**Background**

Small fabrication shops weld brackets and frames in batches too short for a dedicated line. We want a catalogue product for them: a six-axis arc welding robot with wire feeder and MIG torch, delivered on its cell skid. It serves a work station along each long side, so that one is loaded while the other is welded.

**Goals**

- Reach at least 1.2 m from the waist axis to the wrist centre.
- Carry 6 kg at the tool flange, with load moments of 15.7, 9.8 and 5.9 N m about roll, bend and twist, plus 12 kg of wire-feeding equipment.
- Turn the three main axes at 120°/s, roll and bend at 360°/s, and twist at 450°/s.
- Return the wire tip to within 0.2 mm.
- Screen the loading operator from the arc up to at least 1.2 m. The customer's enclosure does the rest.
- Tell the safety circuit, independently of the robot program, which station the arm is at.
- Let nothing fall when power or air fails.
- Clean the torch nozzle without an operator.

**Constraints**

- 150 cells a year.
- Floor space at most 2.4 by 1.3 m; at most 600 kg without controller and welding supply, so that a small forklift can place it.
- Two-shift duty among spatter and grinding dust.
- Tool flange to ISO 9409-1-40-4-M6; 1.2 mm wire; air at 6 bar. The controller stands in its own cabinet.
- The welding supply's pallet bolts to one long side at two points, 1,029 mm apart and 64 mm above an uneven floor.
- Factory cost at most €35,000, without controller and welding supply.
- The maker has a general machine and fabrication shop, with outside suppliers for castings, forgings, mouldings, extrusions, springs, heat treatment, coatings, electronics and standard drive components.

## Design

**Reaching over a screen into two stations**

The arm has to work over a barrier on either side. A gantry would have to straddle both stations and would not fit the floor space, so I take a serial arm in the middle. The shoulder axis is 200 mm out from the waist and 1,170 mm above the floor, 355 mm over the 815 mm screens. The lower arm is 600 mm long. The elbow-to-wrist line is √(110² + 555²) = 566 mm, so full reach is 1,366 mm. At the required 1.2 m, with the wrist at shoulder height, the elbow is still 62° from straight and the arm moves freely.

For the skid, a solid 25 mm plate of 2.17 by 0.95 m would weigh 405 kg and use up most of the 600 kg. Two rails and five cross tubes of 101.6 by 3.2 mm square tube weigh about 70 kg. A 305 mm square riser lifts the robot's foot to 445 mm, which saves a taller casting. Two stubs carry the dock plates for the neighbouring pallet, and their vertical slots take up the uneven floor.

The operator's screen can't be fixed at 1.2 m, because the arm must pass there. A welding-cloth curtain therefore rises 500 mm behind each low screen, to 1,323 mm. Two 32 mm cylinders push each curtain with 2 × 0.6 × 804 = 965 N against its weight of about 80 N. Their check valves hold it if the air fails. The far screen dips to 650 mm, where a cloth hanging 550 mm below its rail would leave 85 mm open when raised. Both cloths therefore hang 650 mm and end at 635 mm.

The cloth stops short of the cylinders, which alone would leave a 102 mm slot beside each post. A fixed wing of sheet on each post closes it and overlaps the cloth by 50 mm, 64 mm in front of it. Only an arc more than 1.5 m to one side of the skid's middle could shine between the two. In the weld program the arm and its leads cross the near screen within about 0.7 m of the middle, and the wings begin at 0.825 m.

**What the shoulder has to hold**

The worst static case is the arm stretched out level. With my mass estimates the moment is 9.81 × (21 × 0.3 + 35 × 0.6 + 15 × 0.95 + 4 × 1.17 + 6 × 1.4) = 536 N m. That includes the 12 kg of feeding equipment at the elbow. A 6 N m motor through 153:1 at 80 % gives 730 N m continuously, so two-shift holding stays within the rating. The 784 N m reducer covers it too.

A linkage could keep the elbow motor low. But that motor and its reducer weigh 8.6 kg and cost only 51 N m at the shoulder, so I put them at the joint and save the links. The elbow needs about 150 N m and gets 2 × 141 × 0.8 = 225 N m.

The waist carries no gravity moment about its axis. With about 70 kg m² stretched out, its 1,450 N m peak reaches 120°/s in roughly 0.1 s, leaving out rotor inertia. A smaller drive might do. The cost limit decides for the same motor and reducer size as the shoulder, at 121:1, because one size is bought twice. The waist motor hangs on the axis inside the pedestal, where its leads don't have to cross the joint.

A forked lower arm would need two aligned bearings. The cycloidal reducers have their own pair of angular contact bearings, so one side is enough. Six M14 bolts at 65 kN hold the arm by friction: 6 × 65 × 0.15 × 50 = 2,900 N m against 1,830 N m peak. A bare screw head would press about 410 MPa into the aluminium. A hardened 28 mm washer brings that down to 150 MPa.

**Play at the wire tip**

The wire tip is about 490 mm from the bend axis, so small play shows. Each spur mesh has 0.06 mm. At the last roll wheel, 74 mm in radius, that alone would move the tip 0.4 mm with the wrist bent square. I split this wheel, and four springs spread its halves with 17 N m, just above the 15.7 N m load moment. The wrist's own weight and acceleration come on top, so it isn't shown that the teeth stay closed. The whole moment must be worked out and the springs strengthened to suit. The first mesh still leaves about 0.08 mm.

The bend motor lies inside the forearm and drives through a bevel box and four equal gears. If the reduction came first, their play would reach the tip at about 4 mm. With a flat 80:1 strain wave set last, it is 0.05 mm. The price is motor speed: 360°/s takes 4,800 rpm from a motor that stops at 5,000.

Roll gets 1.3 × 52.2 × 0.9 = 61 N m, rated at 60. Bend is rated at 28 N m and twist at 12 N m. All exceed their load moments.

**Making 150 a year**

The lower arm from solid would start as a 48 kg billet. Die casting tools don't pay at this volume. The arm's links and gear housings are therefore sand-cast A356, tempered to T6, with draft, and with stock on the machined seats. The pedestal doesn't move, so it is cast iron. Gears are 16MnCr5, hobbed and case-hardened, then ground where they fit. The skid is sawn tube with laser-cut and folded S235. Motors, reducers, bearings, feeder, torch, collision sensor, nozzle cleaner and cylinders are bought.

**Leads that must follow**

Two 14 mm trunks loop on an acetal deck round the waist. Four leads run up a groove in the lower arm, loop over the elbow and enter its housing. The wrist leads go on through the roll spindle's 30 mm bore. A feeder on the skid would have to push soft wire through the whole arm. On the elbow it leaves only a short torch cable. An acetal sheet, bushes and a phenolic disc insulate feeder and torch from the arm.

A steel arc turns with the turret between two pairs of inductive switches. Its air gap to each is 4.2 mm, within their 10 mm range. With the arm at one station, the pair on the other side is covered.

**Putting it together and keeping it running**

The skid is welded first. Then come pedestal, waist drive, turret, shoulder drive and lower arm. The elbow is built on the bench and bolted on. The forearm, complete with wrist and split wheel, slides into the gear case, while a 3 mm pin holds the wheel's teeth in line. The waist motor comes out through a 210 by 250 mm window in the riser. At the three main axes, grease enters on the output side and leaves beside the motor, so it passes through the whole reducer.

**Where it stands against the brief**

- Reach: met, 1,366 mm.
- Payload, load moments and feeding equipment: the drives meet them. The structure is to be tested: the lower arm's shallowest section, where the harness passes behind it near the elbow, is estimated at 47 MPa under peak waist torque. Its fatigue strength, notches included, has to be worked out first.
- Speeds: to be tested under full load. By the ratios the motors must turn at 2,420 to 4,800 rpm, which is above the speed at which they give their rated power.
- Wire tip within 0.2 mm: to be tested. The remaining play in the roll and bend gears sums to about 0.13 mm while the springs hold, without the reducers' own. Their lost motion, at its distance from the tip, must be added before release. As plain beams the rails also give 0.7 mm each under peak shoulder torque to the side, so the arm must settle before the arc starts.
- Operator screen: met. On both sides the raised cloth covers from 635 to 1,316 mm, behind a screen that is nowhere lower than 650 mm, and the wings close its ends.
- Station signal: the geometry meets it; the stop circuit is to be tested.
- Nothing falls: each of the six axis motors has a brake and the cylinders have check valves. The shoulder brake must hold 536 / 153 = 3.5 N m; to be tested.
- Nozzle cleaning: a pneumatic station stands on its post; the arm's way into it is to be tested.
- Floor space: met, 2,170 by 1,135 mm over straps and dock plates.
- Mass: met by estimate, 492 to 517 kg. But forks can't get under the skid, as only 12.7 mm is free below the rails; fork pockets or lifting eyes must be added.
- Flange, wire, air and docking points: met, with four M6 on a 40 mm circle, rolls grooved for 1.2 mm wire, cylinders sized at 6 bar, and dock plates 1,029 mm apart and 64 mm up. The conduit that brings the wire to the feeder and the valves that switch the curtains' air are not included; the buyer must still be asked whether they come with the wire drum and the air supply, or else they must be added.
- Two shifts, spatter and dust: sealed gear rooms and a leather sleeve on the welding bundle; life to be tested.
- Cost: not costed. The shared drive size, sand castings and sawn tube serve it, but all parts and work have yet to be priced against the €35,000.

I accept two limits in use; a third, the torch cable's, stays open. The welding bundle holds the elbow to a soft limit of 150°, though the joint goes to 260°. Programmed zones must keep the arm off the cleaner post, screens and switch brackets. The torch cable can bend to an estimated 69 mm radius in extreme wrist poses, which would kink it and jam the wire. The controller therefore gets soft limits on roll, bend and twist that keep the cable at or above the least radius its maker allows. They are set on the first robot, with the cable fitted. If they shut out poses that a weld needs, the cable's length or the feeder's place must change. The cable is still a wear part.

design.py (build123d, millimetres) builds the pieces and their assembly, and ends with product, the parts list, where each made piece names the folder of its shop programs. Its other words: bodies: what moves as one, the first standing still; joins: how the copies of a body hold; joints: a tree, each at 0 in the pose drawn; holds_by: the pair that keeps a setting, or hand, or load; flexible: thin and springy; stops: copies that meet at the end of a range; couples: gears, screws, belts and cables; cables: drawn only; order: each copy with the way it comes from, and how far; show: about six seconds of the product at work; stands: false if it is held, hung or bolted down; mounted: what a wall, door or bench holds; carries: the load of its use; yearly: how many are made in a year; spec: the ratings, loads, sizes and flows of such a product; drives: what moves each axis; tools: tool points with their payload; unit: two parts of one bought reducer or screw. Part 1 of 5:

FILE: design.py
"""Six-axis arc welding robot with wire feeder and MIG torch, on the centre skid of its cell."""
import math
from collections import namedtuple
from functools import cache

from build123d import *


# ---------------------------------------------------------------- axes and pose
FOOT_Z, SHOULDER_Z = 445, 1170  # above the floor
SHOULDER_OUT, LOWER_ARM, ELBOW_UP, FOREARM, FLANGE_OUT = 200, 600, 110, 555, 100
ARM_LEAN, FOREARM_RISE, WRIST_BEND = 36, 12, 56  # degrees: back from upright, above level, down from the forearm

# ---------------------------------------------------------------- shop standards
STOCK, DRAFT, LEAD_IN = 2.5, 1.2, 0.5  # on castings; degrees; chamfer of seats and shaft ends
GRIP = 0.015  # of a seat on a bearing's outer ring (N7)
EDGE_BREAK = 0.3  # on the cut edges of pieces that are too large to tumble
DIAMOND_PLAY, DIAMOND_LAND = 0.02, 0.2  # a diamond pin's head lies so far under its hole; its lands, in diameters
RING_CORD, RING_DEEP, RING_WIDE = 2, 1.6, 2.7  # O-ring, and its recess at the mouth of a pilot
CLOTH, SHEET, HEAVY_SHEET, PLATE, HEAVY_PLATE = 1, 2.28, 3.42, 6.35, 19.05
DECK_THICK, INSULATOR = 3, 5  # acetal sheet
PITCH = {3: 0.5, 4: 0.7, 5: 0.8, 6: 1, 8: 1.25, 10: 1.5, 12: 1.75, 14: 2, 16: 2}
TAP_DRILL = {3: 2.5, 4: 3.3, 5: 4.2, 6: 5, 8: 6.8, 10: 8.5, 12: 10.2, 14: 12, 16: 14}
CLEAR = {3: 3.4, 4: 4.5, 5: 5.5, 6: 6.6, 8: 9, 10: 11, 12: 13.5, 14: 15.5, 16: 18}
HEAD = {3: 5.5, 4: 7, 5: 8.5, 6: 10, 8: 13, 10: 16, 12: 18, 14: 21, 16: 24}
HEX_KEY = {3: 2.5, 4: 3, 5: 4, 6: 5, 8: 6, 10: 8, 12: 10, 14: 12, 16: 14}

# ---------------------------------------------------------------- skid
SKID_X, SKID_Y = 1085, 475  # half length and half width over the posts
TUBE, TUBE_WALL, SILL = 101.6, 3.2, 50.8
RAIL_X, RAIL_Y, RAIL_Z = (-900, 995), 394, 12.7
DECK_Z = RAIL_Z + TUBE
CROSS_X = (-840, -600, -140, 140, 935)
TAB_X, DOCK_X, DOCK_Y = (-860, 955), (-557, 472), -570
POST_TOP, POST_WIDE, POST_DEEP, POST_LIP = 1340, 108, 102, 30
SCREEN_TOP, SCREEN_X, SCREEN_NOTCH = 815, 1045, (-335, 190, 748)
FAR_STEPS = ((-300, 730), (-160, 650), (180, 730), (650, SCREEN_TOP))  # x, and the height beyond it
RISER, RISER_PLATE, RISER_TOP = 304.8, 380, 25
CLEANER_POST, CLEANER_AT, CLEANER_TOP, SHELF_Z = 76.2, (-600, -212), 1320, 915
LIFT_X, LIFT_Y, LIFT_TOP, CURTAIN_RAIL, CURTAIN_DROP = 935, 428, 785, 38.1, 650  # the rail passes the screen with 28 mm for fingers, and the wings with 25
WING_LAPS = (50, 25)  # of each post's wing, over the cloth and behind the screen
LIFT_STROKE = 500
GUIDE_WIDE, GUIDE_DEEP, GUIDE_LONG, GLIDE, CURTAIN_END = 42, 34, 700, 6, 1072
BOX_AT, BOX_Z = (-400, 45), 215
SERVICE_AT = (CROSS_X[-1], 60)  # the box in which the welding bundle ends

# ---------------------------------------------------------------- bought drives
Motor = namedtuple("Motor", "side pilot pilot_h pcd screw flange length cap_d cap_l shaft shaft_l key bearing seal grams name")
MAIN_MOTOR = Motor(130, 110, 4, 145, 8, 12, 203, 108, 63, 19, 40, 6, (25, 52, 15), (25, 32, 4), 10500, "AC servo motor 200 V 1.4 kW 6 Nm")
ELBOW_MOTOR = Motor(90, 80, 3, 100, 6, 10, 146, 80, 43, 14, 28, 5, (17, 40, 12), (17, 23, 3), 3900, "AC servo motor 200 V 500 W 2 Nm")
ROLL_MOTOR = Motor(90, 80, 3, 100, 6, 10, 120, 80, 43, 14, 28, 5, (17, 40, 12), (17, 23, 3), 3100, "AC servo motor 200 V 400 W 1.3 Nm")
BEND_MOTOR = Motor(60, 50, 3, 70, 4, 7, 88, 52, 24, 11, 22, 4, (12, 28, 8), (12, 18, 3), 1250, "AC servo motor 200 V 200 W 0.64 Nm (top speed 5000 rpm)")
TWIST_MOTOR = Motor(40, 30, 2.5, 46, 3, 5, 84, 34, 20, 8, 25, 3, (9, 20, 6), (9, 13, 3), 600, "AC servo motor 200 V 100 W 0.32 Nm")
Reducer = namedtuple("Reducer", "d flange pilot nose out carrier pcd screw bolt bolt_pcd crank pinion gap draw drain motor grams name")
MAIN_GEAR = Reducer(190, 24, 160, 44, 52, 126, 175, 8, 14, 100, 34, 10, 48, 6, (24, -72), MAIN_MOTOR, 9300, "two-stage cycloidal reducer 190 mm, compact series size 80, 784 Nm, 1960 Nm peak")
ELBOW_GEAR = Reducer(145, 20, 120, 38, 45, 96, 135, 6, 10, 74, 26, 8, 40, 5, (-18, -53), ELBOW_MOTOR, 4700, "two-stage cycloidal reducer 145 mm, compact series size 25, 245 Nm, 612 Nm peak")
CASE_SCREWS, BOLT_SPREAD = 16, 33  # the output bolts stand in two groups of three, so many degrees apart
WAIST_RATIO, SHOULDER_RATIO, ELBOW_RATIO, BEND_RATIO, TWIST_RATIO = 121, 153, 141, 80, 50
HARD_WASHER = {14: (15, 28, 4), 10: (10.5, 20, 3)}  # under the output bolts: 65 kN on an M14 is 150 MPa on the casting
B6011, B6009, B6808, B6901, B6001, B6000, B6800 = (55, 90, 18), (45, 75, 16), (40, 52, 7), (12, 24, 6), (12, 28, 8), (10, 26, 8), (10, 19, 5)
SPINDLE_SEAL, WRIST_SEAL, SEAL_TAPER = (70, 90, 8), (40, 47, 4), 3  # a shaft that enters against a lip has the taper of ISO 6194

# ---------------------------------------------------------------- pedestal and waist: z from each one's underside
FOOT, FOOT_THICK, FOOT_HOLES = 350, 24, 280
COLUMN_R, COLUMN_WALL, PEDESTAL_H, CROWN_R, CROWN_BORE, CROWN_PCD = 120, 9, 385, 145, 200, 244
BATTERY_Y, BATTERY_Z, PANEL_X, PANEL_Z = 172, 182, 160, 135
TRAY_R, TRAY_LOBE, TRAY_H, WAIST_SEAT = 175, (30, -215, 120), 55, 25
NEAR_POSTS, FAR_POSTS, POST_H = ((-100, -232), (161, -235)), ((-110, 195), (40, 218)), 92
TRAY_HOLE = (70, -180)  # the harness comes up here
TRUNK_BEND, TRUNK_CENTRES = 70, ((12, -246), (12, -206))  # of its loop on the deck
WAIST_Z = FOOT_Z + PEDESTAL_H
TURRET_Z = WAIST_Z + WAIST_SEAT + MAIN_GEAR.out - 3
CAM_Z, CAM_THICK, CAM_R, CAM_POSTS = 995, 9.53, (272, 328), ((102, -30), (92, 55))
UPRIGHT_X, SWITCH_Y, CLAMP_AT = -112, 310, (235, -55)
BUNDLE_D, HOSE_D, HOSES, STRAP_OUT, STRAP_THICK = 38, 13, [(-6.6, 24.7), (6.6, 24.7)], 40, 2  # the welding bundle, and the two hoses on it

# ---------------------------------------------------------------- turret and lower arm
SHOULDER = (-SHOULDER_OUT, SHOULDER_Z - TURRET_Z)  # x, z on the turret
TURRET_R, TURRET_BASE, HOOD_R, HOOD_WALL, HOOD_Y, CHEEK_Y, CHEEK_THICK = 128, 30, 105, 13, -15, -112, 28
STOP_LUG, STOP_R, STOP_ANGLE, STOP_TOP = (-186, -69, 16), 189, 29, 70  # the turret's lug meets the tray's buffer 168 degrees to each side
BUFFER_D, BUFFER_H = 28, 20
ARM_IN, ARM_OUT, ARM_RIDGE = -114, -192, -220  # y of the ribbed face, the outer face and the harness ridge
ARM_R, ARM_WAIST, ARM_TOP_R, ARM_WALL = 106, 61, 83, 8
RIDGE_X, GROOVE, BUFFERS = (120, 475), 44, ((152, 44), (152, -44))
HARNESS_WAY = (36, 148, 215)  # across the arm's ribbed face: its depth, and how far from the elbow its floor and its ramp end
WAY_POCKET = 28  # half width of the pocket under that way; its thick walls make up for the depth that the way takes
Stop = namedtuple("Stop", "gear at half thick lug")  # a block under the case screws: its middle and half its span, in degrees; the span of the arm's lug
SHOULDER_STOP, ELBOW_STOP = Stop(MAIN_GEAR, 270, 39, 24, (-18, 8)), Stop(ELBOW_GEAR, 180, 17, 20, (174, 194))  # they meet 3 degrees past the range

# ---------------------------------------------------------------- elbow: origin on the roll axis, over the elbow axis; the forearm points to -x
ELBOW, ELBOW_SEAT, ELBOW_SIDE, ELBOW_BACK, ELBOW_TOP = (0, -ELBOW_UP), -111, -104, 125, 62
CASE_BACK, CASE_FLOOR, CASE_FRONT, COVER_FRONT, ROLL_PAD = -62, -76, -126, -138, -35
CASE_RING = ((102, -12, 44), (0, 0, 90), (-93, 36, 12), (-93, -96, 12), (70, -50, 58))  # y, z, radius
COVER_ARC, COVER_DOME, DOME_HIGH, RETAINER_D = (-12, -15, 93), ((100, -8, 28), (60, 30, 16), (22, -72, 18), (70, -54, 40)), 5, 136
Gear = namedtuple("Gear", "module teeth start end")
ROLL_WHEEL, ROLL_RING, LAY_PINION = Gear(1, 148, 6, 22), Gear(1, 148, 0, 5.9), Gear(1, 17, 19, 44)
LAY_WHEEL, ROLL_PINION = Gear(0.8, 108, 0, 10), Gear(0.8, 18, 43, 55)
BEND_WHEEL, IDLER, BEND_PINION = Gear(1.5, 34, 10, 16), Gear(1.5, 34, 0, 6), Gear(1.5, 34, 8, 14)  # ahead of the reducer, which divides their play by 80
BACKLASH, LAY_ANGLE, ROLL_MOTOR_ANGLE = 0.03, -34, 38
FRONT_BEARING_X, REAR_BEARING_X, ROLL_WHEEL_X = -128, -40, -114  # the bearings stand back to back, and the locknut sets their preload
RING_SPRING, SPRING_WIRE, SPRING_COILS, SPRING_FREE, RING_PCD = (7, 17), 1.3, 8, 20.5, 128  # four springs of 69 N: 17 Nm against a load moment of 15.7
RETAINER_PCD, SETTING_PIN, SETTING_ANGLE = 122, 3, 70  # a pin through the top retainer screw's hole holds the split wheel's teeth in line until they mesh

# ---------------------------------------------------------------- forearm, in the elbow's frame, and wrist, from the bend axis
NECK_X, NECK_R, SEAM_X, FORK_X, FORK_Y = -152, 52, -241, -441, 41.5
CHEEK_OUT, GEAR_FLOOR, GEAR_FACE, GEAR_Y, BEVEL_Y, BEND_SWING = 62, 67, 84, 76, 48, 140
WRIST_BEARING_Y, WRIST_SHIM, WRIST_SOCKET_X = 47, (40.1, 44, 1), -462  # the shim is peeled until the wrist has no end play
CUP_Y, CUP_LONG, CUP_BOSS, SPLINE_D, SPLINE_WIDE, SPLINE_PCD, CAM_WIDE = 55.5, 17, 3, 85, 10, 75, 6.5  # the bend axis's flat strain wave set
WRIST_FRONT, WRIST_BACK, WRIST_SEAT, WAVE_SEAT, WAVE_OUT, WAVE_PCD = -32, 100, 34, -48, -86, 72

# ---------------------------------------------------------------- welding gear
SENSOR_X, TORCH_FOOT, DISC_THICK, DISC_FLOOR = -117, -198, 21, 8.3  # on the twist axis; 5 mm of air lie over the heads of the disc's screws
TORCH_AT, TORCH_TILT, TORCH_D = (-273, 169), 24, 42  # middle of the clamp; degrees off the twist axis
NECK_BEND, NECK_DROP, TIP_LENGTH = 22, 160, 103
WIRE_Y, ROLL_D, ROLL_GROOVE, FEED_PINION_D = -12, 43.6, 0.6, 22.6  # the grooves close on 1.13 mm, and so pinch the 1.2 mm wire
FEEDER_AT, FEEDER_TILT, FEEDER_DEEP = (-69, -30, 214), 18, 100  # between the rolls; degrees to the forearm; down to its foot

# ================================================================ frames and features
WAYS = {"+X": (1, 0, 0), "-X": (-1, 0, 0), "+Y": (0, 1, 0), "-Y": (0, -1, 0), "+Z": (0, 0, 1), "-Z": (0, 0, -1)}
CENTRE, CUT, ON_BASE = [(0, 0)], Mode.SUBTRACT, (Align.CENTER, Align.CENTER, Align.MIN)


def polar(r, angle, centre=(0, 0)):
    return centre[0] + r * math.cos(math.radians(angle)), centre[1] + r * math.sin(math.radians(angle))


def circle_of(count, pcd, start=0, centre=(0, 0)):
    return [polar(pcd / 2, start + k * 360 / count, centre) for k in range(count)]


def corners(wide, high, centre=(0, 0)):
    return [(centre[0] + a * wide / 2, centre[1] + b * high / 2) for a, b in ((1, -1), (1, 1), (-1, 1), (-1, -1))]


def oblong(a0, a1, b0, b1, r):
    """A rectangle with round corners, as a ring of circles."""
    return [(a1 - r, b0 + r, r), (a1 - r, b1 - r, r), (a0 + r, b1 - r, r), (a0 + r, b0 + r, r)]


def grown(ring, by):
    return [(a, b, r + by) for a, b, r in ring]


def spot(way, level, p=(0, 0)):
    """The point p of the plane square to way: p is (y, z), (x, z) or (x, y)."""
    return Vector({"X": (level, p[0], p[1]), "Y": (p[0], level, p[1]), "Z": (p[0], p[1], level)}[way[1]])


def seat(way, level, p=(0, 0)):
    """The place of a piece whose z axis points along way."""
    return Plane(spot(way, level, p), x_dir=(0, 1, 0) if way[1] == "X" else (1, 0, 0), z_dir=WAYS[way]).location


def aimed(way, level, p, other):
    """A seat whose x axis points at another place on its plane."""
    return Plane(spot(way, level, p), x_dir=spot(way, level, other) - spot(way, level, p), z_dir=WAYS[way]).location


def facing(way, edges):
    face = Face(Wire(edges))
    return face if face.normal_at().dot(Vector(WAYS[way])) > 0 else Face(Wire([e.reversed() for e in edges[::-1]]))


def belt(way, level, ring):
    """The face inside a belt laid round a ring of circles (a, b, radius), taken anticlockwise."""
    if len(ring) == 1:
        return Face(Wire.make_circle(ring[0][2], Plane(seat(way, level, ring[0]))))
    pairs = list(zip(ring, [*ring[1:], ring[0]]))
    leave = [math.degrees(math.atan2(q[1] - p[1], q[0] - p[0]) - math.acos((p[2] - q[2]) / math.dist(p[:2], q[:2]))) for p, q in pairs]
    edges = []
    for k, (p, q) in enumerate(pairs):
        wrap = (leave[k] - leave[k - 1]) % 360
        edges.append(Edge.make_three_point_arc(*(spot(way, level, polar(p[2], leave[k] - f * wrap, p)) for f in (1, 0.5, 0))))
        edges.append(Edge.make_line(spot(way, level, polar(p[2], leave[k], p)), spot(way, level, polar(q[2], leave[k], q))))
    return facing(way, edges)


def figure(way, level, points):
    """The face inside a polygon; a third number rounds that corner."""
    edges, ends = [], []
    for k, p in enumerate(points):
        here = spot(way, level, p)
        back, on = ((spot(way, level, q) - here).normalized() for q in (points[k - 1], points[(k + 1) % len(points)]))
        r, half = p[2] if len(p) > 2 else 0, math.radians(back.get_angle(on)) / 2
        ends.append((here + back * (r / math.tan(half)), here + (back + on).normalized() * (r / math.sin(half) - r) if r else None, here + on * (r / math.tan(half))))
    for k, (first, middle, last) in enumerate(ends):
        edges.append(Edge.make_line(ends[k - 1][2], first))
        if middle is not None:
            edges.append(Edge.make_three_point_arc(first, middle, last))
    return facing(way, edges)


def pad(face, height, draft=0, edge=0, mode=Mode.ADD):
    """Extrudes a face along its normal, with draft, and rounds the far edge."""
    with BuildPart(mode=Mode.PRIVATE) as feature:
        extrude(face, height, taper=draft)
        if edge:
            fillet(feature.faces().sort_by(Axis((0, 0, 0), face.normal_at()))[-1].edges(), edge)
    add(feature.part, mode=mode)


def rods(way, level, points, d, height, draft=0, mode=Mode.ADD):
    """Round bosses or holes on a plane."""
    with Locations(*(seat(way, level, p) for p in points)):
        if draft:
            Cone(d / 2, d / 2 - height * math.tan(math.radians(draft)), height, align=ON_BASE, mode=mode)
        else:
            Cylinder(d / 2, height, align=ON_BASE, mode=mode)


def blend(body, r, points):
    """Fillets the edge that lies nearest to each point."""
    fillet([body.edges().sort_by_distance(p)[0] for p in points], r)


def cast_hole(axis, parting, at, d, reach):
    """A hole that widens to both sides of the parting."""
    for sign in "+-":
        rods(sign + axis, parting, [at], d, reach, -2, CUT)


def block(x, y, z, mode=Mode.ADD):
    """A box between pairs of coordinates."""
    with Locations((sum(x) / 2, sum(y) / 2, sum(z) / 2)):
        Box(*(abs(b - a) for a, b in (x, y, z)), mode=mode)


def spin(points, mode=Mode.ADD):
    """Revolves a section (radius, z) about the z axis."""
    revolve(figure("-Y", 0, points), Axis.Z, mode=mode)


def stepped(steps, side, taper=0):
    """Half section (radius, z) of steps (diameter, length) from z = 0, outside (1) or inside (-1), with a lead-in on each free edge; taper: a long one at z = 0."""
    points, z = [], 0
    for k, (d, length) in enumerate(steps):
        for at, along, other in ((z, 1, k - 1), (z + length, -1, k + 1)):
            free = d > 0 and (not 0 <= other < len(steps) or side * (d - steps[other][0]) >= 4 * LEAD_IN)
            points += [(d / 2 - side * LEAD_IN, at), (d / 2, at + along * LEAD_IN)][::along] if free else [(d / 2, at)]
        z += length
    return [((steps[0][0] - taper) / 2, 0), (steps[0][0] / 2, taper), *points[2:]] if taper else points


def turned(outer, inner=None, taper=0):
    """A turned blank from its outer and inner steps."""
    spin(stepped(outer, 1, taper) + stepped(inner or [(0, length_of(outer))], -1)[::-1])


def length_of(steps):
    return sum(length for _, length in steps)


def toothed(gear):
    """Cuts involute teeth of 20 degrees into the blank; a tooth stands on +x."""
    pitch_r, pressure = gear.module * gear.teeth / 2, math.radians(20)
    base, root, tip = pitch_r * math.cos(pressure), pitch_r - 1.25 * gear.module, pitch_r + 1.1 * gear.module
    involute = lambda a: math.tan(a) - a
    half = lambda r: math.degrees((math.pi * gear.module / 2 - BACKLASH) / (2 * pitch_r) + involute(pressure) - involute(math.acos(min(base / r, 1))))
    edges, step, low = [], 360 / gear.teeth, max(base, root)
    for k in range(gear.teeth):
        flank = lambda r, side, tooth=k: polar(r, tooth * step + side * half(r))
        edges += [Edge.make_line(flank(root, -1), flank(low, -1))] if low > root else []
        edges += [Edge.make_three_point_arc(*(flank(r, -1) for r in (low, pitch_r, tip))), Edge.make_line(flank(tip, -1), flank(tip, 1))]
        edges += [Edge.make_three_point_arc(*(flank(r, 1) for r in (tip, pitch_r, low)))]
        edges += [Edge.make_line(flank(low, 1), flank(root, 1))] if low > root else []
        edges += [Edge.make_line(flank(root, 1), flank(root, -1, k + 1))]
    gaps = Face(Wire.make_circle(tip + 2), [Wire(edges)])
    extrude(Pos(0, 0, gear.start) * gaps, gear.end - gear.start, dir=(0, 0, 1), mode=CUT)


def tip_d(gear):
    return gear.module * (gear.teeth + 2)


def apart(a, b):
    return a.module * (a.teeth + b.teeth) / 2


def meshed(a, turn, toward, b):
    """The turn of gear b, lying that way from gear a, at which its gap meets a's tooth."""
    return toward + 180 + 180 / b.teeth - (turn - toward) * a.teeth / b.teeth


Fold = namedtuple("Fold", "path thick radius")  # the sheet's middle line (x, z); the inner radius of its bends


def folded(fold, y0, y1):
    """Sheet that is bent along y."""
    path = [Vector(x, z) for x, z in fold.path]
    ways = [(b - a).normalized() for a, b in zip(path, path[1:])]
    sides = {1: [], -1: []}
    for k, p in enumerate(path):
        before, after = ways[max(k - 1, 0)], ways[min(k, len(ways) - 1)]
        across = Vector(-before.Y - after.Y, before.X + after.X) / (1 + before.dot(after))
        turn = before.cross(after).Z
        for side, line in sides.items():
            q = p + across * (side * fold.thick / 2)
            line.append((q.X, q.Y, 0 if abs(turn) < 1e-9 else fold.radius + fold.thick * (turn * side < 0)))
    pad(figure("+Y", y0, sides[1] + sides[-1][::-1]), y1 - y0)


def break_edges(body, thick, size):
    """Chamfers the edges between a sheet's or tube's skin and its cut faces; size 0 leaves it as cut."""
    cut = [face for face in body.faces() if 2 * face.area < 1.01 * thick * sum(edge.length for edge in face.edges())]
    rims = {edge for face in cut for edge in face.edges()}
    if size:
        chamfer([edge for face in body.faces() if face not in cut for edge in face.edges() if edge in rims], size)


# Machined features. way: out of the material, toward the spindle; level: the coordinate of the face, or of a hole's mouth.
Cut = namedtuple("Cut", "kind way level at d depth")


def faced(way, level, ring, stock=2 * STOCK, island=0):
    """A flat inside a ring of circles, with stock above it; island: a spigot that is left standing on the axis."""
    return Cut("face", way, level + stock * sum(WAYS[way]), list(ring), island, stock)


def bored(way, level, at, d, depth):
    """An H7 seat with a lead-in."""
    return Cut("seat", way, level, at, d, depth)


def recessed(way, level, at, d, depth):
    return Cut("recess", way, level, at, d, depth)


def sealed(way, level, at, d, depth):
    """A pilot bore with a recess for an O-ring at its mouth."""
    return [recessed(way, level, at, d + 2 * RING_WIDE, RING_DEEP), bored(way, level - RING_DEEP * sum(WAYS[way]), at, d, depth - RING_DEEP)]


def sunk(way, level, at, m, depth):
    """Counterbore or spot face for a screw head."""
    return Cut("sink", way, level, at, HEAD[m] + (1 if m < 8 else 2), depth)


def drilled(way, level, at, d, depth):
    return Cut("drill", way, level, at, d, depth)


def tapped(way, level, at, m, depth):
    return Cut("tap", way, level, at, m, depth)


def reamed(way, level, at, d, depth):
    return Cut("ream", way, level, at, d, depth)


def zero_mark(way, level, start, end, wide=5):
    """One of a pair of slots across a joint; a gauge key enters both at the axis's zero"""
    return faced(way, level - 2 * sum(WAYS[way]), [(*start, wide / 2), (*end, wide / 2)], 2.5)


def pilot_hole(cut):
    """Diameter and depth of what the drill makes."""
    return {"tap": lambda: (TAP_DRILL[cut.d], cut.depth + 2 * PITCH[cut.d]), "ream": lambda: (round(cut.d - 0.2, 1), cut.depth + 1), "drill": lambda: (cut.d, cut.depth)}[cut.kind]()


def machined(cuts):
    """Takes the listed faces, seats and holes out of the piece."""
    for cut in cuts:
        r = cut.d / 2
        if cut.kind == "face":
            area = belt(cut.way, cut.level, cut.at)
            area = Face(area.outer_wire(), [belt(cut.way, cut.level, [(0, 0, r)]).outer_wire()]) if r else area
            extrude(area, cut.depth, dir=-Vector(WAYS[cut.way]), mode=CUT)
            continue
        section = [(r + LEAD_IN, 0), (r, -LEAD_IN), (r, -cut.depth)] if cut.kind in ("seat", "ream") else [(r, 0), (r, -cut.depth)]
        bottom = -cut.depth
        if cut.kind in ("drill", "tap", "ream"):
            d, depth = pilot_hole(cut)
            section += [(d / 2, -cut.depth), (d / 2, -depth)] if cut.kind != "drill" else []
            bottom = -depth - d / 2 * math.tan(math.radians(20))
        hole = Solid.revolve(figure("-Y", 0, [(0, 0), *section, (0, bottom)]), 360, Axis.Z)
        add([seat(cut.way, cut.level, p) * hole for p in cut.at], mode=CUT)


def section(x, y0, y1, z0, z1, n, split):
    """A full oval across x (n: 2 an ellipse, 8 nearly square), with draft from its parting, which is square to split."""
    edges, lean = [], math.tan(math.radians(2))
    (a0, a1), highs = ((y0, y1), (z1, z0)) if split == "Z" else ((z0, z1), (y1, y0))
    place = lambda x, a, h: Vector(x, a, h) if split == "Z" else Vector(x, h, a)
    for high in highs:
        fine = []
        for k in range(401):
            rise, c = abs(math.sin(k * math.pi / 400)) ** (2 / n) * (0 < k < 400), math.cos(k * math.pi / 400)
            fine.append(place(x, (a0 + a1) / 2 + ((a1 - a0) / 2 - lean * abs(high) * rise) * math.copysign(abs(c) ** (2 / n), c), high * rise))
        line = Wire.make_polygon(fine, close=False)
        ends = [place(0, -lean * abs(high), way * high).normalized() * (line.length / 16) for way in (1, -1)]
        edges.append(Edge.make_spline([line.position_at(k / 16) for k in range(17)], ends, parameters=list(range(17)), scale=False))
    return Wire(edges)


def lofted(rows, split, mode=Mode.ADD):
    """A smooth body along x through rows (x, y0, y1, z0, z1, n)."""
    add(Solid.make_loft([section(*row, split) for row in rows]), mode=mode)


def output_bolts(gear, centre=(0, 0)):
    return [polar(gear.bolt_pcd / 2, a + b, centre) for a in (0, 180) for b in (-BOLT_SPREAD, 0, BOLT_SPREAD)]


def output_dowel(gear, centre=(0, 0)):
    return [polar(0.3 * gear.bolt_pcd, 0, centre)]


def case_holes(gear, centre=(0, 0)):
    return circle_of(CASE_SCREWS, gear.pcd, 180 / CASE_SCREWS, centre)


def stop_holes(stop):
    """The case screws that pass through a stop block."""
    return [p for p in case_holes(stop.gear) if abs(math.degrees(math.atan2(p[1], p[0])) % 360 - stop.at) < stop.half]


def sector(way, level, radii, angles, centre=(0, 0)):
    """The face between two radii and two angles."""
    inner, outer = ([spot(way, level, polar(r, a, centre)) for a in (angles[0], sum(angles) / 2, angles[1])] for r in radii)
    return facing(way, [Edge.make_three_point_arc(*outer), Edge.make_line(outer[2], inner[2]), Edge.make_three_point_arc(*inner[::-1]), Edge.make_line(inner[0], outer[0])])


def motor_holes(motor, centre=(0, 0)):
    return circle_of(4, motor.pcd, 45, centre)


def drain_hole(gear, centre=(0, 0)):
    """The grease's outlet beside the motor; it goes in on the output side, and so passes through the whole reducer"""
    return [(centre[0] + gear.drain[0], centre[1] + gear.drain[1])]


def drive_seat(gear, way, level, at):
    """The cuts for a reducer's case on one side of a wall, and for its motor on the other; all screw holes are blind, so none passes an O-ring."""
    motor, out, back = gear.motor, sum(WAYS[way]), "-+"[way[0] == "-"] + way[1]
    floor = gear.flange + 3
    return [*sealed(way, level, [at], gear.pilot, floor), bored(way, level - out * floor, [at], motor.pilot, gear.gap - floor + STOCK + 0.5),
            tapped(way, level, case_holes(gear, at), gear.screw, 2.4 * gear.screw), tapped(back, level - out * gear.gap, motor_holes(motor, at), motor.screw, 2 * motor.screw),
            recessed(back, level - out * gear.gap, [at], motor.pilot + 2 * RING_WIDE, RING_DEEP),
            tapped(back, level - out * gear.gap, drain_hole(gear, at), 6, 10), drilled(back, level - out * gear.gap, drain_hole(gear, at), TAP_DRILL[6], gear.gap - floor + 1)]


ON_FOOT, ON_WAIST, ON_TURRET = Pos(0, 0, FOOT_Z), Pos(0, 0, WAIST_Z), Pos(0, 0, TURRET_Z)
ON_ARM = Pos(-SHOULDER_OUT, 0, SHOULDER_Z) * Rot(0, ARM_LEAN - 90, 0)
ON_ELBOW = ON_ARM * Pos(LOWER_ARM, 0, 0) * Rot(0, 90 - ARM_LEAN + FOREARM_RISE, 0) * Pos(0, 0, ELBOW_UP)
ON_WRIST = ON_ELBOW * Pos(-FOREARM, 0, 0) * Rot(0, -WRIST_BEND, 0)
TORCH_ON_WRIST = Pos(TORCH_AT[0], 0, TORCH_AT[1]) * Rot(0, 90 - TORCH_TILT, 0)
ON_TORCH = ON_WRIST * TORCH_ON_WRIST
FEEDER_ON_ELBOW = Pos(FEEDER_AT) * Rot(0, FEEDER_TILT, 0)
ON_FEEDER = ON_ELBOW * FEEDER_ON_ELBOW

# ================================================================ castings
BATTERY_SCREWS, PANEL_SCREWS = corners(106, 112, (0, BATTERY_Z)), [(y, PANEL_Z + z) for y in (-62, 62) for z in (-78, 0, 78)]
BATTERY_BOX_SCREWS = [(-53, 0), (53, 0)]  # they hold the box while its lid is off
CROWN_SCREWS, FOOT_PINS = circle_of(8, CROWN_PCD, 22.5), corners(200, 316)
PEDESTAL_CUTS = [
    faced("-Z", 0, oblong(-190, 190, -190, 190, 20), 8), drilled("-Z", 0, corners(FOOT_HOLES, FOOT_HOLES), CLEAR[16], FOOT_THICK + 4), drilled("-Z", 0, FOOT_PINS, 8, FOOT_THICK + 4),
    faced("+Z", PEDESTAL_H, [(0, 0, CROWN_R + 10)], 8), bored("+Z", PEDESTAL_H, CENTRE, CROWN_BORE, 36), tapped("+Z", PEDESTAL_H, CROWN_SCREWS, 10, 20),
    Cut("sink", "+Z", FOOT_THICK + 4, corners(FOOT_HOLES, FOOT_HOLES), 34, 4),
    faced("+Y", BATTERY_Y, oblong(-85, 85, 30, 270, 10)), tapped("+Y", BATTERY_Y, BATTERY_SCREWS + [(x, BATTERY_Z) for x, _ in BATTERY_BOX_SCREWS], 4, 10),
    faced("+X", PANEL_X, oblong(-90, 90, 38, 245, 10)), tapped("+X", PANEL_X, PANEL_SCREWS, 5, 12)]


def pedestal_body():
    """Foot, column, crown, gussets and the bosses for battery and connectors; parted at y = 0."""
    with BuildPart() as body:
        for way in ("+Y", "-Y"):
            pad(figure(way, 0, corners(FOOT + 4, FOOT_THICK + 11, (0, FOOT_THICK / 2))), FOOT / 2 + 6, DRAFT)
        pad(belt("+Z", -10, oblong(-FOOT / 2 - 3, FOOT / 2 + 3, -FOOT / 2, FOOT / 2 + 4, 38)), 50, mode=Mode.INTERSECT)
        spin([(0, 10), (COLUMN_R + 20, 10), (COLUMN_R + 20, FOOT_THICK), (COLUMN_R, FOOT_THICK, 18), (COLUMN_R, PEDESTAL_H - 62, 50),
              (CROWN_R, PEDESTAL_H - 24, 8), (CROWN_R, PEDESTAL_H + 8), (0, PEDESTAL_H + 8)])
        pad(figure("+X", -150, [(-150, PEDESTAL_H + STOCK), (0, PEDESTAL_H + STOCK + 3.2), (150, PEDESTAL_H + STOCK), (150, PEDESTAL_H + 10), (-150, PEDESTAL_H + 10)]), 300, mode=CUT)
        pad(belt("+Y", 60, oblong(-76, 76, 4, BATTERY_Z + 78, 14)), BATTERY_Y + STOCK - 60, DRAFT, 5)
        for way in ("+Y", "-Y"):
            pad(belt(way, 0, oblong(60, PANEL_X + STOCK + 1.5, 4, PANEL_Z + 96, 6)), 76, DRAFT, 3)
        blend(body, 4, [(*polar(COLUMN_R, angle), PANEL_Z) for angle in (-39, 129)])
        for way in ("-X", "-Y"):
            loft([belt(way, 6 - COLUMN_R, oblong(-10, 10, 4, 135, 7)), belt(way, 4 - FOOT / 2, oblong(-8, 8, 4, FOOT_THICK, 7))])
    return body.part


def pedestal_room(prints=10):
    """The hollow in which the waist motor hangs, with its four openings"""
    inside, lip = COLUMN_R - COLUMN_WALL, CROWN_BORE / 2 - STOCK
    with BuildPart() as room:
        spin([(0, -prints), (inside, -prints), (inside, PEDESTAL_H - 48, 20), (lip, PEDESTAL_H - 28), (lip, PEDESTAL_H + prints), (0, PEDESTAL_H + prints)])
        pad(belt("+Y", 60, oblong(-66, 66, FOOT_THICK + 4, BATTERY_Z + 68, 12)), BATTERY_Y - 76, DRAFT, 8)
        pad(belt("+Y", 60, oblong(-46, 46, BATTERY_Z - 48, BATTERY_Z + 48, 14)), BATTERY_Y + prints - 60, DRAFT)
        for way in ("+Y", "-Y"):
            pad(belt(way, 0, oblong(60, PANEL_X + prints + 10, PANEL_Z - 76, PANEL_Z + 76, 10)), 52, DRAFT, 6)
    return room.part


def make_pedestal():
    with BuildPart() as part:
        add(pedestal_body())
        add(pedestal_room(), mode=CUT)
        machined(PEDESTAL_CUTS)
    return part.part


TRAY_RING, TRAY_RIM, TRAY_SPLIT, STOP_POST = [(0, 0, TRAY_R), TRAY_LOBE], 18, 28, polar(STOP_R, STOP_ANGLE)
WAIST_ZERO = [(-80, 85)]  # an 8 mm pin passes through turret and deck into the tray at the waist's zero
DECK_SCREWS = [*circle_of(4, 300)[:3], polar(95, 225, TRAY_LOBE), polar(95, 315, TRAY_LOBE)]
WAIST_TRAY_CUTS = [
    faced("-Z", 0, [(0, 0, CROWN_R + 8)], MAIN_GEAR.gap - WAIST_SEAT + 4, CROWN_BORE - 0.2), faced("-Z", WAIST_SEAT - MAIN_GEAR.gap, [(0, 0, 110)]),
    faced("+Z", WAIST_SEAT, [(0, 0, 136)]), *drive_seat(MAIN_GEAR, "+Z", WAIST_SEAT, (0, 0)), drilled("+Z", WAIST_SEAT, CROWN_SCREWS, CLEAR[10], WAIST_SEAT + 2),
    *(faced("+Z", POST_H, [(*p, 24)]) for p in NEAR_POSTS + FAR_POSTS), tapped("+Z", POST_H, NEAR_POSTS + FAR_POSTS, 12, 24),
    drilled("+Z", POST_H - 27, NEAR_POSTS + FAR_POSTS, 8.8, POST_H - 36.5), sunk("+Z", TRAY_H + 1, DECK_SCREWS, 16, DECK_THICK + 1), tapped("+Z", TRAY_H - DECK_THICK, DECK_SCREWS, 5, 12),
    faced("+Z", STOP_TOP, [(*STOP_POST, 24)]), tapped("+Z", STOP_TOP, [STOP_POST], 12, 24), reamed("+Z", WAIST_SEAT, WAIST_ZERO, 8, 12)]


def waist_tray_body():
    """Seat of the waist drive, with the dish under the harness deck and four posts for the switch brackets."""
    with BuildPart() as body:
        pad(belt("+Z", TRAY_SPLIT, TRAY_RING), TRAY_H - TRAY_SPLIT, 3, 12)
        pad(belt("-Z", TRAY_SPLIT, TRAY_RING), TRAY_SPLIT - 4, 3, 14)
        for x, y in (*NEAR_POSTS, *FAR_POSTS, STOP_POST):
            ear = [(x, y, 26), (0.62 * x, 0.62 * y, 44)]
            pad(belt("-Z", TRAY_SPLIT, ear), 18, 3, 8)
            pad(belt("+Z", TRAY_SPLIT, ear), 6, 3, 4)
        pad(belt("-Z", TRAY_H + 1, grown(TRAY_RING, -TRAY_RIM)), TRAY_H - 12, 3, 8, CUT)
        rods("+Z", TRAY_SPLIT, NEAR_POSTS + FAR_POSTS, 38, POST_H + STOCK - TRAY_SPLIT, 3)
        rods("+Z", TRAY_SPLIT, [STOP_POST], 40, STOP_TOP + STOCK - TRAY_SPLIT, 3)
        rods("+Z", 10, DECK_SCREWS, 24, TRAY_H - 11, 2)
        low = WAIST_SEAT - MAIN_GEAR.gap - STOCK
        spin([(0, low), (102.5, low), (103.5, -STOCK, 3), (CROWN_R, -STOCK), (CROWN_R + 1, 8), (135, 8), (134, WAIST_SEAT + STOCK), (0, WAIST_SEAT + STOCK)])
        spin([(0, low), (52.5, low), (51.5, 0.5), (76.5, 0.5, 3), (77.5, WAIST_SEAT + STOCK), (0, WAIST_SEAT + STOCK)], CUT)
        blend(body, 3, [(-CROWN_R, 0, 4), *((x - 19, y, TRAY_SPLIT + 6) for x, y in FAR_POSTS)])
        rods("+Z", 0, [TRAY_HOLE], 44, 20, 3, CUT)
    return body.part


def make_waist_tray():
    with BuildPart() as part:
        add(waist_tray_body())
        machined(WAIST_TRAY_CUTS)
    return part.part


TURRET_SPLIT, CHEEK_WINDOW, TIE_HOLES = CHEEK_Y + 6, (-62, 92), [(-142, 118), (-84, 158)]
JUNCTION_AT = (5, 96)
JUNCTION_SCREWS = [(JUNCTION_AT[0] + x, JUNCTION_AT[1]) for x in (-46, 46)]
TRUNK_CLAMP_X, TRUNK_CLAMP_SCREWS, TRUNKS = 40, [(0, 25), (0, 37)], [(7, 18), (7, 34)]
WAIST_NIPPLE, WAIST_VENT = [(0, 34)], [(0, -34)]  # grease goes in at one and air comes out at the other
TURRET_CUTS = [
    faced("-Z", 0, oblong(-200, 145, -125, 145, 10), 10), faced("-Z", STOP_LUG[2] + 1, [(*polar(210, angle), 11) for angle in (198, 216)], STOP_LUG[2] + 2),  # the lug's end clears the posts
    bored("-Z", 0, CENTRE, MAIN_GEAR.carrier, 3), reamed("-Z", 0, WAIST_ZERO, 8, TURRET_BASE + 4),
    drilled("-Z", 3, output_bolts(MAIN_GEAR), CLEAR[14], TURRET_BASE + 6), reamed("-Z", 3, output_dowel(MAIN_GEAR), 8, 12),
    Cut("sink", "+Z", TURRET_BASE + 7, output_bolts(MAIN_GEAR), HARD_WASHER[14][1] + 2, 7), sunk("+Z", TURRET_BASE + 7, WAIST_NIPPLE + WAIST_VENT, 14, 7), tapped("+Z", TURRET_BASE, WAIST_NIPPLE + WAIST_VENT, 6, TURRET_BASE),
    recessed("+Z", TURRET_BASE + 7, CAM_POSTS, 34, 7), tapped("+Z", TURRET_BASE, CAM_POSTS, 10, TURRET_BASE + 3),
    faced("+Z", TURRET_BASE, oblong(JUNCTION_AT[0] - 62, JUNCTION_AT[0] + 62, JUNCTION_AT[1] - 26, 140, 10)), tapped("+Z", TURRET_BASE, JUNCTION_SCREWS, 5, 12),
    faced("-Y", CHEEK_Y, [(*SHOULDER, HOOD_R + 5)]), faced("+Y", CHEEK_Y + MAIN_GEAR.gap, [(*SHOULDER, 89)]), *drive_seat(MAIN_GEAR, "-Y", CHEEK_Y, SHOULDER),
    drilled("-Y", CHEEK_Y + 2, TIE_HOLES, 7, CHEEK_THICK + 1), zero_mark("-Y", CHEEK_Y + 2, *(polar(r, 180, SHOULDER) for r in (HOOD_R - 3, HOOD_R + 2))),
    tapped("-Y", CHEEK_Y + 2, [(TRUNK_CLAMP_X, z) for _, z in TRUNK_CLAMP_SCREWS], 5, 12)]


def turret_body():
    """A round-nosed base and one leaning cheek, whose hood wraps the shoulder motor and sweeps out into the base; parted in the cheek."""
    cheek, hollow = [(*SHOULDER, HOOD_R), (-104, 36, 30), (52, 26, 20)], [(*SHOULDER, HOOD_R - HOOD_WALL + 2), (-92, 64, 36), (14, 48, 18)]
    rise, stock = (TURRET_R - TURRET_SPLIT) * math.tan(math.radians(1.05)), 1.6
    web, reach, (lug_x, lug_y, lug_z) = CHEEK_Y + 2 + CHEEK_THICK, 62, STOP_LUG
    with BuildPart() as body:
        pad(belt("+Y", TURRET_SPLIT, cheek), reach - TURRET_SPLIT, DRAFT)
        pad(belt("-Y", reach, hollow), reach - web, DRAFT, 6, CUT)
        pad(figure("+X", -320, [(HOOD_Y, 400), (HOOD_Y, 200, 300), (18, 44, 40), (reach + 2, 24), (reach + 2, 400)]), 420, mode=CUT)
        with Locations(Pos(SHOULDER[0], HOOD_Y, SHOULDER[1]) * Rot(0, -35, 0) * Rot(0, 0, -27)):
            Box(400, 200, 900, align=(Align.CENTER, Align.MIN, Align.CENTER), mode=CUT)  # the hood falls away toward the back
        with BuildPart():
            pad(figure("+Z", -12, [(-TURRET_R - 3, TURRET_SPLIT), (TURRET_R + 3, TURRET_SPLIT), (TURRET_R - 3, TURRET_R, 124), (-TURRET_R + 3, TURRET_R, 124)]), 60)
            pad(figure("+X", -150, [(TURRET_SPLIT, -stock - rise), (TURRET_R + 1, -stock), (TURRET_R + 1, TURRET_BASE + stock), (TURRET_SPLIT, TURRET_BASE + stock + rise)]), 300, mode=Mode.INTERSECT)
        lug = oblong(lug_x, -100, -2, lug_z, 3)
        pad(belt("+Y", TURRET_SPLIT, lug), lug_y - TURRET_SPLIT, DRAFT)
        pad(belt("-Y", TURRET_SPLIT, lug), 4, 20)
        pad(belt("-Y", TURRET_SPLIT, cheek), 4, 20)
        rods("-Y", TURRET_SPLIT, [SHOULDER], MAIN_GEAR.d + 8, TURRET_SPLIT - CHEEK_Y + STOCK, 3)
        rods("+Y", TURRET_SPLIT, [SHOULDER], 2 * HOOD_R - 10, CHEEK_Y + MAIN_GEAR.gap - 4 - TURRET_SPLIT, 2)
        rods("+Y", TURRET_SPLIT, [SHOULDER], 174, CHEEK_Y + MAIN_GEAR.gap + STOCK - TURRET_SPLIT, 3)
        rods("+Y", CHEEK_Y - 3, [SHOULDER], MAIN_GEAR.pilot - 2 * STOCK, MAIN_GEAR.flange + 3.5, 2, CUT)
        rods("-Y", CHEEK_Y + MAIN_GEAR.gap + 6, [SHOULDER], MAIN_MOTOR.pilot - 4, 50, 2, CUT)
        cast_hole("Y", TURRET_SPLIT, CHEEK_WINDOW, 60, CHEEK_THICK + 4)
    return body.part


def make_turret():
    with BuildPart() as part:
        add(turret_body())
        machined(TURRET_CUTS)
    return part.part


ARM_TOP = (LOWER_ARM, 0)
SHOULDER_FACE, ELBOW_FACE = CHEEK_Y - MAIN_GEAR.out, ELBOW_SEAT - ELBOW_GEAR.out
STRIP_SCREWS = [(180, 0), (418, 0)]
GUARD_SCREWS = [(x, z) for x in (RIDGE_X[0] + 26, RIDGE_X[1] - 26) for z in (-29, 29)]
STRAP_SCREWS = [(250, -31.5), (410, -31.5)]
ARM_NIPPLES, ARM_VENTS = [(0, 48), (LOWER_ARM, 34)], [(0, -48), (LOWER_ARM, -34)]
ARM_DRAINS = drilled("-Y", ARM_OUT, [(215, 0), (250, 0), (440, 0), (495, -15), (495, 15)], 7, 14)
LOWER_ARM_CUTS = [
    recessed("+Y", SHOULDER_FACE + 7, CENTRE, 150, 4), bored("+Y", SHOULDER_FACE + 3, CENTRE, MAIN_GEAR.carrier, 3), reamed("+Y", SHOULDER_FACE, output_dowel(MAIN_GEAR), 8, 12),
    recessed("+Y", ELBOW_FACE + 7, [ARM_TOP], 116, 4), bored("+Y", ELBOW_FACE + 3, [ARM_TOP], ELBOW_GEAR.carrier, 3), reamed("+Y", ELBOW_FACE, output_dowel(ELBOW_GEAR, ARM_TOP), 8, 12),
    tapped("+Y", ARM_IN, BUFFERS, 12, 24), zero_mark("+Y", ARM_IN, (0, ARM_R - 9), (0, ARM_R + 2)), zero_mark("+Y", ARM_IN, *((LOWER_ARM + ARM_TOP_R + by, 0) for by in (-9, 2))),
    faced("-Y", ARM_OUT - 3, [(0, 0, 32)], 30), faced("-Y", ARM_OUT + 2, [(0, 0, 68)], 3, 52), drilled("-Y", ARM_OUT + 2, output_bolts(MAIN_GEAR), CLEAR[14], 28),
    recessed("-Y", ARM_OUT - 1, [ARM_TOP], 100, 3), drilled("-Y", ARM_OUT + 2, output_bolts(ELBOW_GEAR, ARM_TOP), CLEAR[10], 36),
    tapped("-Y", ARM_OUT + 2, ARM_NIPPLES + ARM_VENTS, 6, 10), drilled("-Y", ARM_OUT + 2, ARM_NIPPLES + ARM_VENTS, TAP_DRILL[6], 35),
    tapped("-Y", ARM_RIDGE, STRIP_SCREWS + GUARD_SCREWS + STRAP_SCREWS, 5, 12)]


def arm_outline(y):
    """Both hubs, with a hollow sweep from each into the straight waist."""
    at, halves = lambda x, z: Vector(x, y, z), []
    for x, r, sweep, inward in ((0, ARM_R, 520, 1), (LOWER_ARM, ARM_TOP_R, 420, -1)):
        angle = math.degrees(math.acos((ARM_WAIST + sweep) / (r + sweep)))
        centre = polar(r + sweep, 90 - inward * angle, (x, 0))
        halves.append([polar(sweep, 270 - inward * angle * f, centre) for f in (1, 0.5, 0)])
    low, high = halves
    edges = [Edge.make_three_point_arc(at(low[0][0], -low[0][1]), at(-ARM_R, 0), at(*low[0])), Edge.make_three_point_arc(*(at(*p) for p in low)),
             Edge.make_line(at(*low[2]), at(*high[2])), Edge.make_three_point_arc(*(at(*p) for p in high[::-1])),
             Edge.make_three_point_arc(at(*high[0]), at(LOWER_ARM + ARM_TOP_R, 0), at(high[0][0], -high[0][1])), Edge.make_three_point_arc(*(at(x, -z) for x, z in high)),
             Edge.make_line(at(high[2][0], -ARM_WAIST), at(low[2][0], -ARM_WAIST)), Edge.make_three_point_arc(*(at(x, -z) for x, z in low[::-1]))]
    return facing("-Y", edges)


def lower_arm_body():
    """The arm's solid outer shape, with the harness ridge on its back; parted at the face toward the turret."""
    with BuildPart() as body:
        pad(arm_outline(ARM_IN), ARM_IN - ARM_OUT, DRAFT, 22)
        loft([belt("-Y", ARM_OUT + 14, oblong(RIDGE_X[0] - 14, RIDGE_X[1] + 14, -55, 55, 10)), belt("-Y", ARM_RIDGE, oblong(RIDGE_X[0] + 16, RIDGE_X[1] - 16, -37, 37, 6))])
        pad(belt("+Y", ARM_RIDGE - 1, oblong(RIDGE_X[0] - 30, RIDGE_X[1] + 30, -GROOVE / 2 - 1, GROOVE / 2 + 1, 8)), ARM_OUT - ARM_RIDGE + 1, 2, mode=CUT)
        rods("-Y", ARM_OUT, STRIP_SCREWS, 12, ARM_OUT - ARM_RIDGE, DRAFT)
        pad(belt("-Y", ARM_OUT, [(0, 0, 23)]), 5, 10, 2)
        blend(body, 3, [(sum(RIDGE_X) / 2, ARM_OUT, z) for z in (-51, 51, -GROOVE / 2, GROOVE / 2)] + [(0, ARM_OUT, 24)])
    return body.part

def lower_arm_room():
    """The pockets between the ribs, the recess with a stop lug round each reducer, and the way in which the elbow's harness passes behind the arm."""
    edge = ARM_WAIST - ARM_WALL
    pockets = [[(200, -46, 6), (314, 0, 5), (200, 46, 6)], [(456, -46, 6), (456, 46, 6), (342, 0, 5)],
               [(464, -WAY_POCKET, 7), (512, -WAY_POCKET, 7), (512, WAY_POCKET, 7), (464, WAY_POCKET, 7)], [(106, -24, 7), (192, -24, 7), (192, 24, 7), (106, 24, 7)]]
    for s in (1, -1):
        pockets += [[(212, s * edge, 5), (328, s * 6, 8), (444, s * edge, 5)], [(102, s * 32, 6), (134, s * 32, 6), (134, s * 64, 6), (76, s * 79, 5)], [(169, s * 32, 6), (192, s * 32, 6), (192, s * 55, 6), (169, s * 58, 6)]]
    with BuildPart() as room:
        for pocket in pockets:
            pad(figure("-Y", ARM_IN, pocket), 66 if pocket[0][0] > 170 else 44, 2, 2.5)
        for at, r, face, stop in (((0, 0), ARM_R - 7, SHOULDER_FACE, SHOULDER_STOP), (ARM_TOP, ARM_TOP_R - 7, ELBOW_FACE, ELBOW_STOP)):
            g = stop.gear
            pad(belt("-Y", ARM_IN, [(*at, r)]), ARM_IN - face + 8, DRAFT, 8)
            rods("+Y", face - 9, [at], g.carrier + 16, 12 + STOCK, 3, CUT)
            pad(sector("-Y", face + g.out - g.flange - g.screw - 2, (g.pcd / 2 - g.screw + 2, r + 1), stop.lug, at), g.out - g.flange - g.screw + 7, mode=CUT)
        deep, floor, ramp = HARNESS_WAY
        with Locations(seat("-Y", ARM_IN, ARM_TOP)):
            add(Solid.revolve(figure("-Y", 0, [(ARM_TOP_R + 2, 0), (ramp, 0), (floor, deep, 30), (ARM_TOP_R + 4, deep, 10)]), 140, Axis.Z).rotate(Axis.Z, 110))
    return room.part


def make_lower_arm():
    with BuildPart() as part:
        add(lower_arm_body())
        add(lower_arm_room(), mode=CUT)
        machined([ARM_DRAINS, *LOWER_ARM_CUTS])
    return part.part


ELBOW_SPLIT, CASE_SPIGOT = ELBOW_SIDE + 3, 88
CASE_BOLTS = [(37, 37), (37, -37), (-58, 34), (-58, -34)]
BACK_SCREWS = [(-96, 50), (-96, -50), (40, 49), (40, -49)]
FEEDER_PAD = corners(30, 80, (95, -22))
HOOD_SCREWS = [(-22, -92), (36, -92)]
ELBOW_WINDOW, WINDOW_SCREWS = oblong(-36, 20, -6, 34, 8), [(-46, 14), (30, 14)]
SOCKET_COVER_AT, SOCKET_COVER_SCREWS, JUNCTION_DEEP = (96, -16), [(0, -21), (0, 21)], 30
ELBOW_HOUSING_CUTS = [
    faced("-Y", ELBOW_SEAT, [(*ELBOW, 80)]), faced("+Y", ELBOW_SEAT + ELBOW_GEAR.gap, oblong(-48, 48, ELBOW_GEAR.drain[1] - ELBOW_UP - 12, -ELBOW_UP + 48, 10)), *drive_seat(ELBOW_GEAR, "-Y", ELBOW_SEAT, ELBOW),
    faced("-X", CASE_BACK, oblong(-120, 72, -63, 78, 10), 8), bored("-X", CASE_BACK, CENTRE, CASE_SPIGOT, 20), tapped("-X", CASE_BACK, CASE_BOLTS, 6, 15),
    faced("+X", ELBOW_BACK, oblong(-120, 72, -76, 78, 10), 8), tapped("+X", ELBOW_BACK, BACK_SCREWS, 5, 12),
    faced("+Z", ELBOW_TOP, oblong(-76, 140, -120, 72, 10), 8), tapped("+Z", ELBOW_TOP, FEEDER_PAD, 8, 24), tapped("+Z", ELBOW_TOP, HOOD_SCREWS, 5, 12),
    faced("-Y", ELBOW_SIDE - 3, oblong(-64, 48, -22, 50, 10)), tapped("-Y", ELBOW_SIDE - 3, WINDOW_SCREWS, 4, 9),
    zero_mark("-Y", ELBOW_SIDE, (0, -30), (0, -22)), tapped("-Y", ELBOW_SIDE, [(SOCKET_COVER_AT[0], SOCKET_COVER_AT[1] + z) for _, z in SOCKET_COVER_SCREWS], 4, 7.5)]


def elbow_housing_body():
    """A side plate on the elbow reducer, and the box above the elbow motor that carries the roll gear case; parted in the side plate."""
    box = oblong(CASE_BACK - 6, ELBOW_BACK + 6, -60, ELBOW_TOP + 5, 8)
    with BuildPart() as body:
        pad(belt("+Y", ELBOW_SPLIT, box), 57 - ELBOW_SPLIT, DRAFT)
        pad(figure("+X", -80, [(-110, -72), (57, -57, 26), (57, 64, 26), (-110, 80)]), 220, mode=Mode.INTERSECT)
        pad(belt("+Y", ELBOW_SPLIT, [(*ELBOW, 75), (ELBOW_BACK - 16, -42, 14), (-30, -30, 20)]), 14, 3)
        pad(belt("-Y", ELBOW_SPLIT, [(*ELBOW, 75), (ELBOW_BACK - 16, -42, 14), (-30, -30, 20)]), 3, 20)
        pad(belt("-Y", ELBOW_SPLIT, box), 3, 20)
        rods("-Y", ELBOW_SPLIT, [ELBOW], 149, ELBOW_SPLIT - ELBOW_SEAT + STOCK, 2)
        rods("+Y", ELBOW_SPLIT, [ELBOW], 146, 19, 3)
        pad(belt("+Y", ELBOW_SPLIT, oblong(-47, 47, -ELBOW_UP - 47, -ELBOW_UP + 47, 12)), ELBOW_SEAT + ELBOW_GEAR.gap + STOCK - ELBOW_SPLIT, 2)
        rods("+Y", ELBOW_SPLIT, drain_hole(ELBOW_GEAR, ELBOW), 20, ELBOW_SEAT + ELBOW_GEAR.gap + STOCK - ELBOW_SPLIT, 2)
        pad(belt("+Y", ELBOW_SPLIT, oblong(-54, 54, -ELBOW_UP - 54, -40, 22)), 25, 2)
        pad(belt("-Y", ELBOW_SIDE, oblong(-54, 38, -13, 41, 10)), 3 + STOCK, 5)
        rods("+Y", ELBOW_SEAT - 3, [ELBOW], ELBOW_GEAR.pilot - 2 * STOCK, ELBOW_GEAR.flange + 3.5, 2, CUT)
        rods("-Y", ELBOW_SEAT + ELBOW_GEAR.gap + 5, [ELBOW], ELBOW_MOTOR.pilot - 4, 42, 2, CUT)
    return body.part


def elbow_housing_room(prints=10):
    """The cable room, open to the back, to the spindle and through the side window"""
    with BuildPart() as room:
        pad(belt("+X", CASE_BACK + 16, [(16, -20, 30), (16, 20, 30), (-70, 26, 24), (-70, -26, 24)]), ELBOW_BACK - CASE_BACK - 16 + prints)
        rods("-X", CASE_BACK + 17, CENTRE, CASE_SPIGOT - 2 * STOCK, 17 + prints)
        pad(belt("-Y", -88, ELBOW_WINDOW), 16 + prints, DRAFT)
    return room.part


def make_elbow_housing():
    with BuildPart() as part:
        add(elbow_housing_body())
        add(elbow_housing_room(), mode=CUT)
        machined(ELBOW_HOUSING_CUTS)
    return part.part


LAY_AT = polar(apart(ROLL_WHEEL, LAY_PINION), LAY_ANGLE)
ROLL_MOTOR_AT = polar(apart(LAY_WHEEL, ROLL_PINION), ROLL_MOTOR_ANGLE, LAY_AT)
CASE_ROOM = [(ROLL_MOTOR_AT[0] - 4, ROLL_MOTOR_AT[1], 27), (0, 0, 77.8), (*LAY_AT, 48)]
COVER_SCREWS = [polar(85, 150, COVER_ARC), polar(85, 205, COVER_ARC), (-30, -99), (35, -100), (110, -82), (137, 2), (62, 59), (-20, 81.5)]
COVER_DOWELS = [(-66, -80), (102.5, 30.5)]  # a diamond pin and a round one
SIDE_HOLES = [(-112, 34), (-80, 34), (-76, 4), (-98, -30), (-104, -58), (-112, -88)]  # for equipment
ROLL_NIPPLE, ROLL_VENT, RETAINER_SCREWS = [(-107, 4)], [(92, -64)], circle_of(6, RETAINER_PCD, 30)
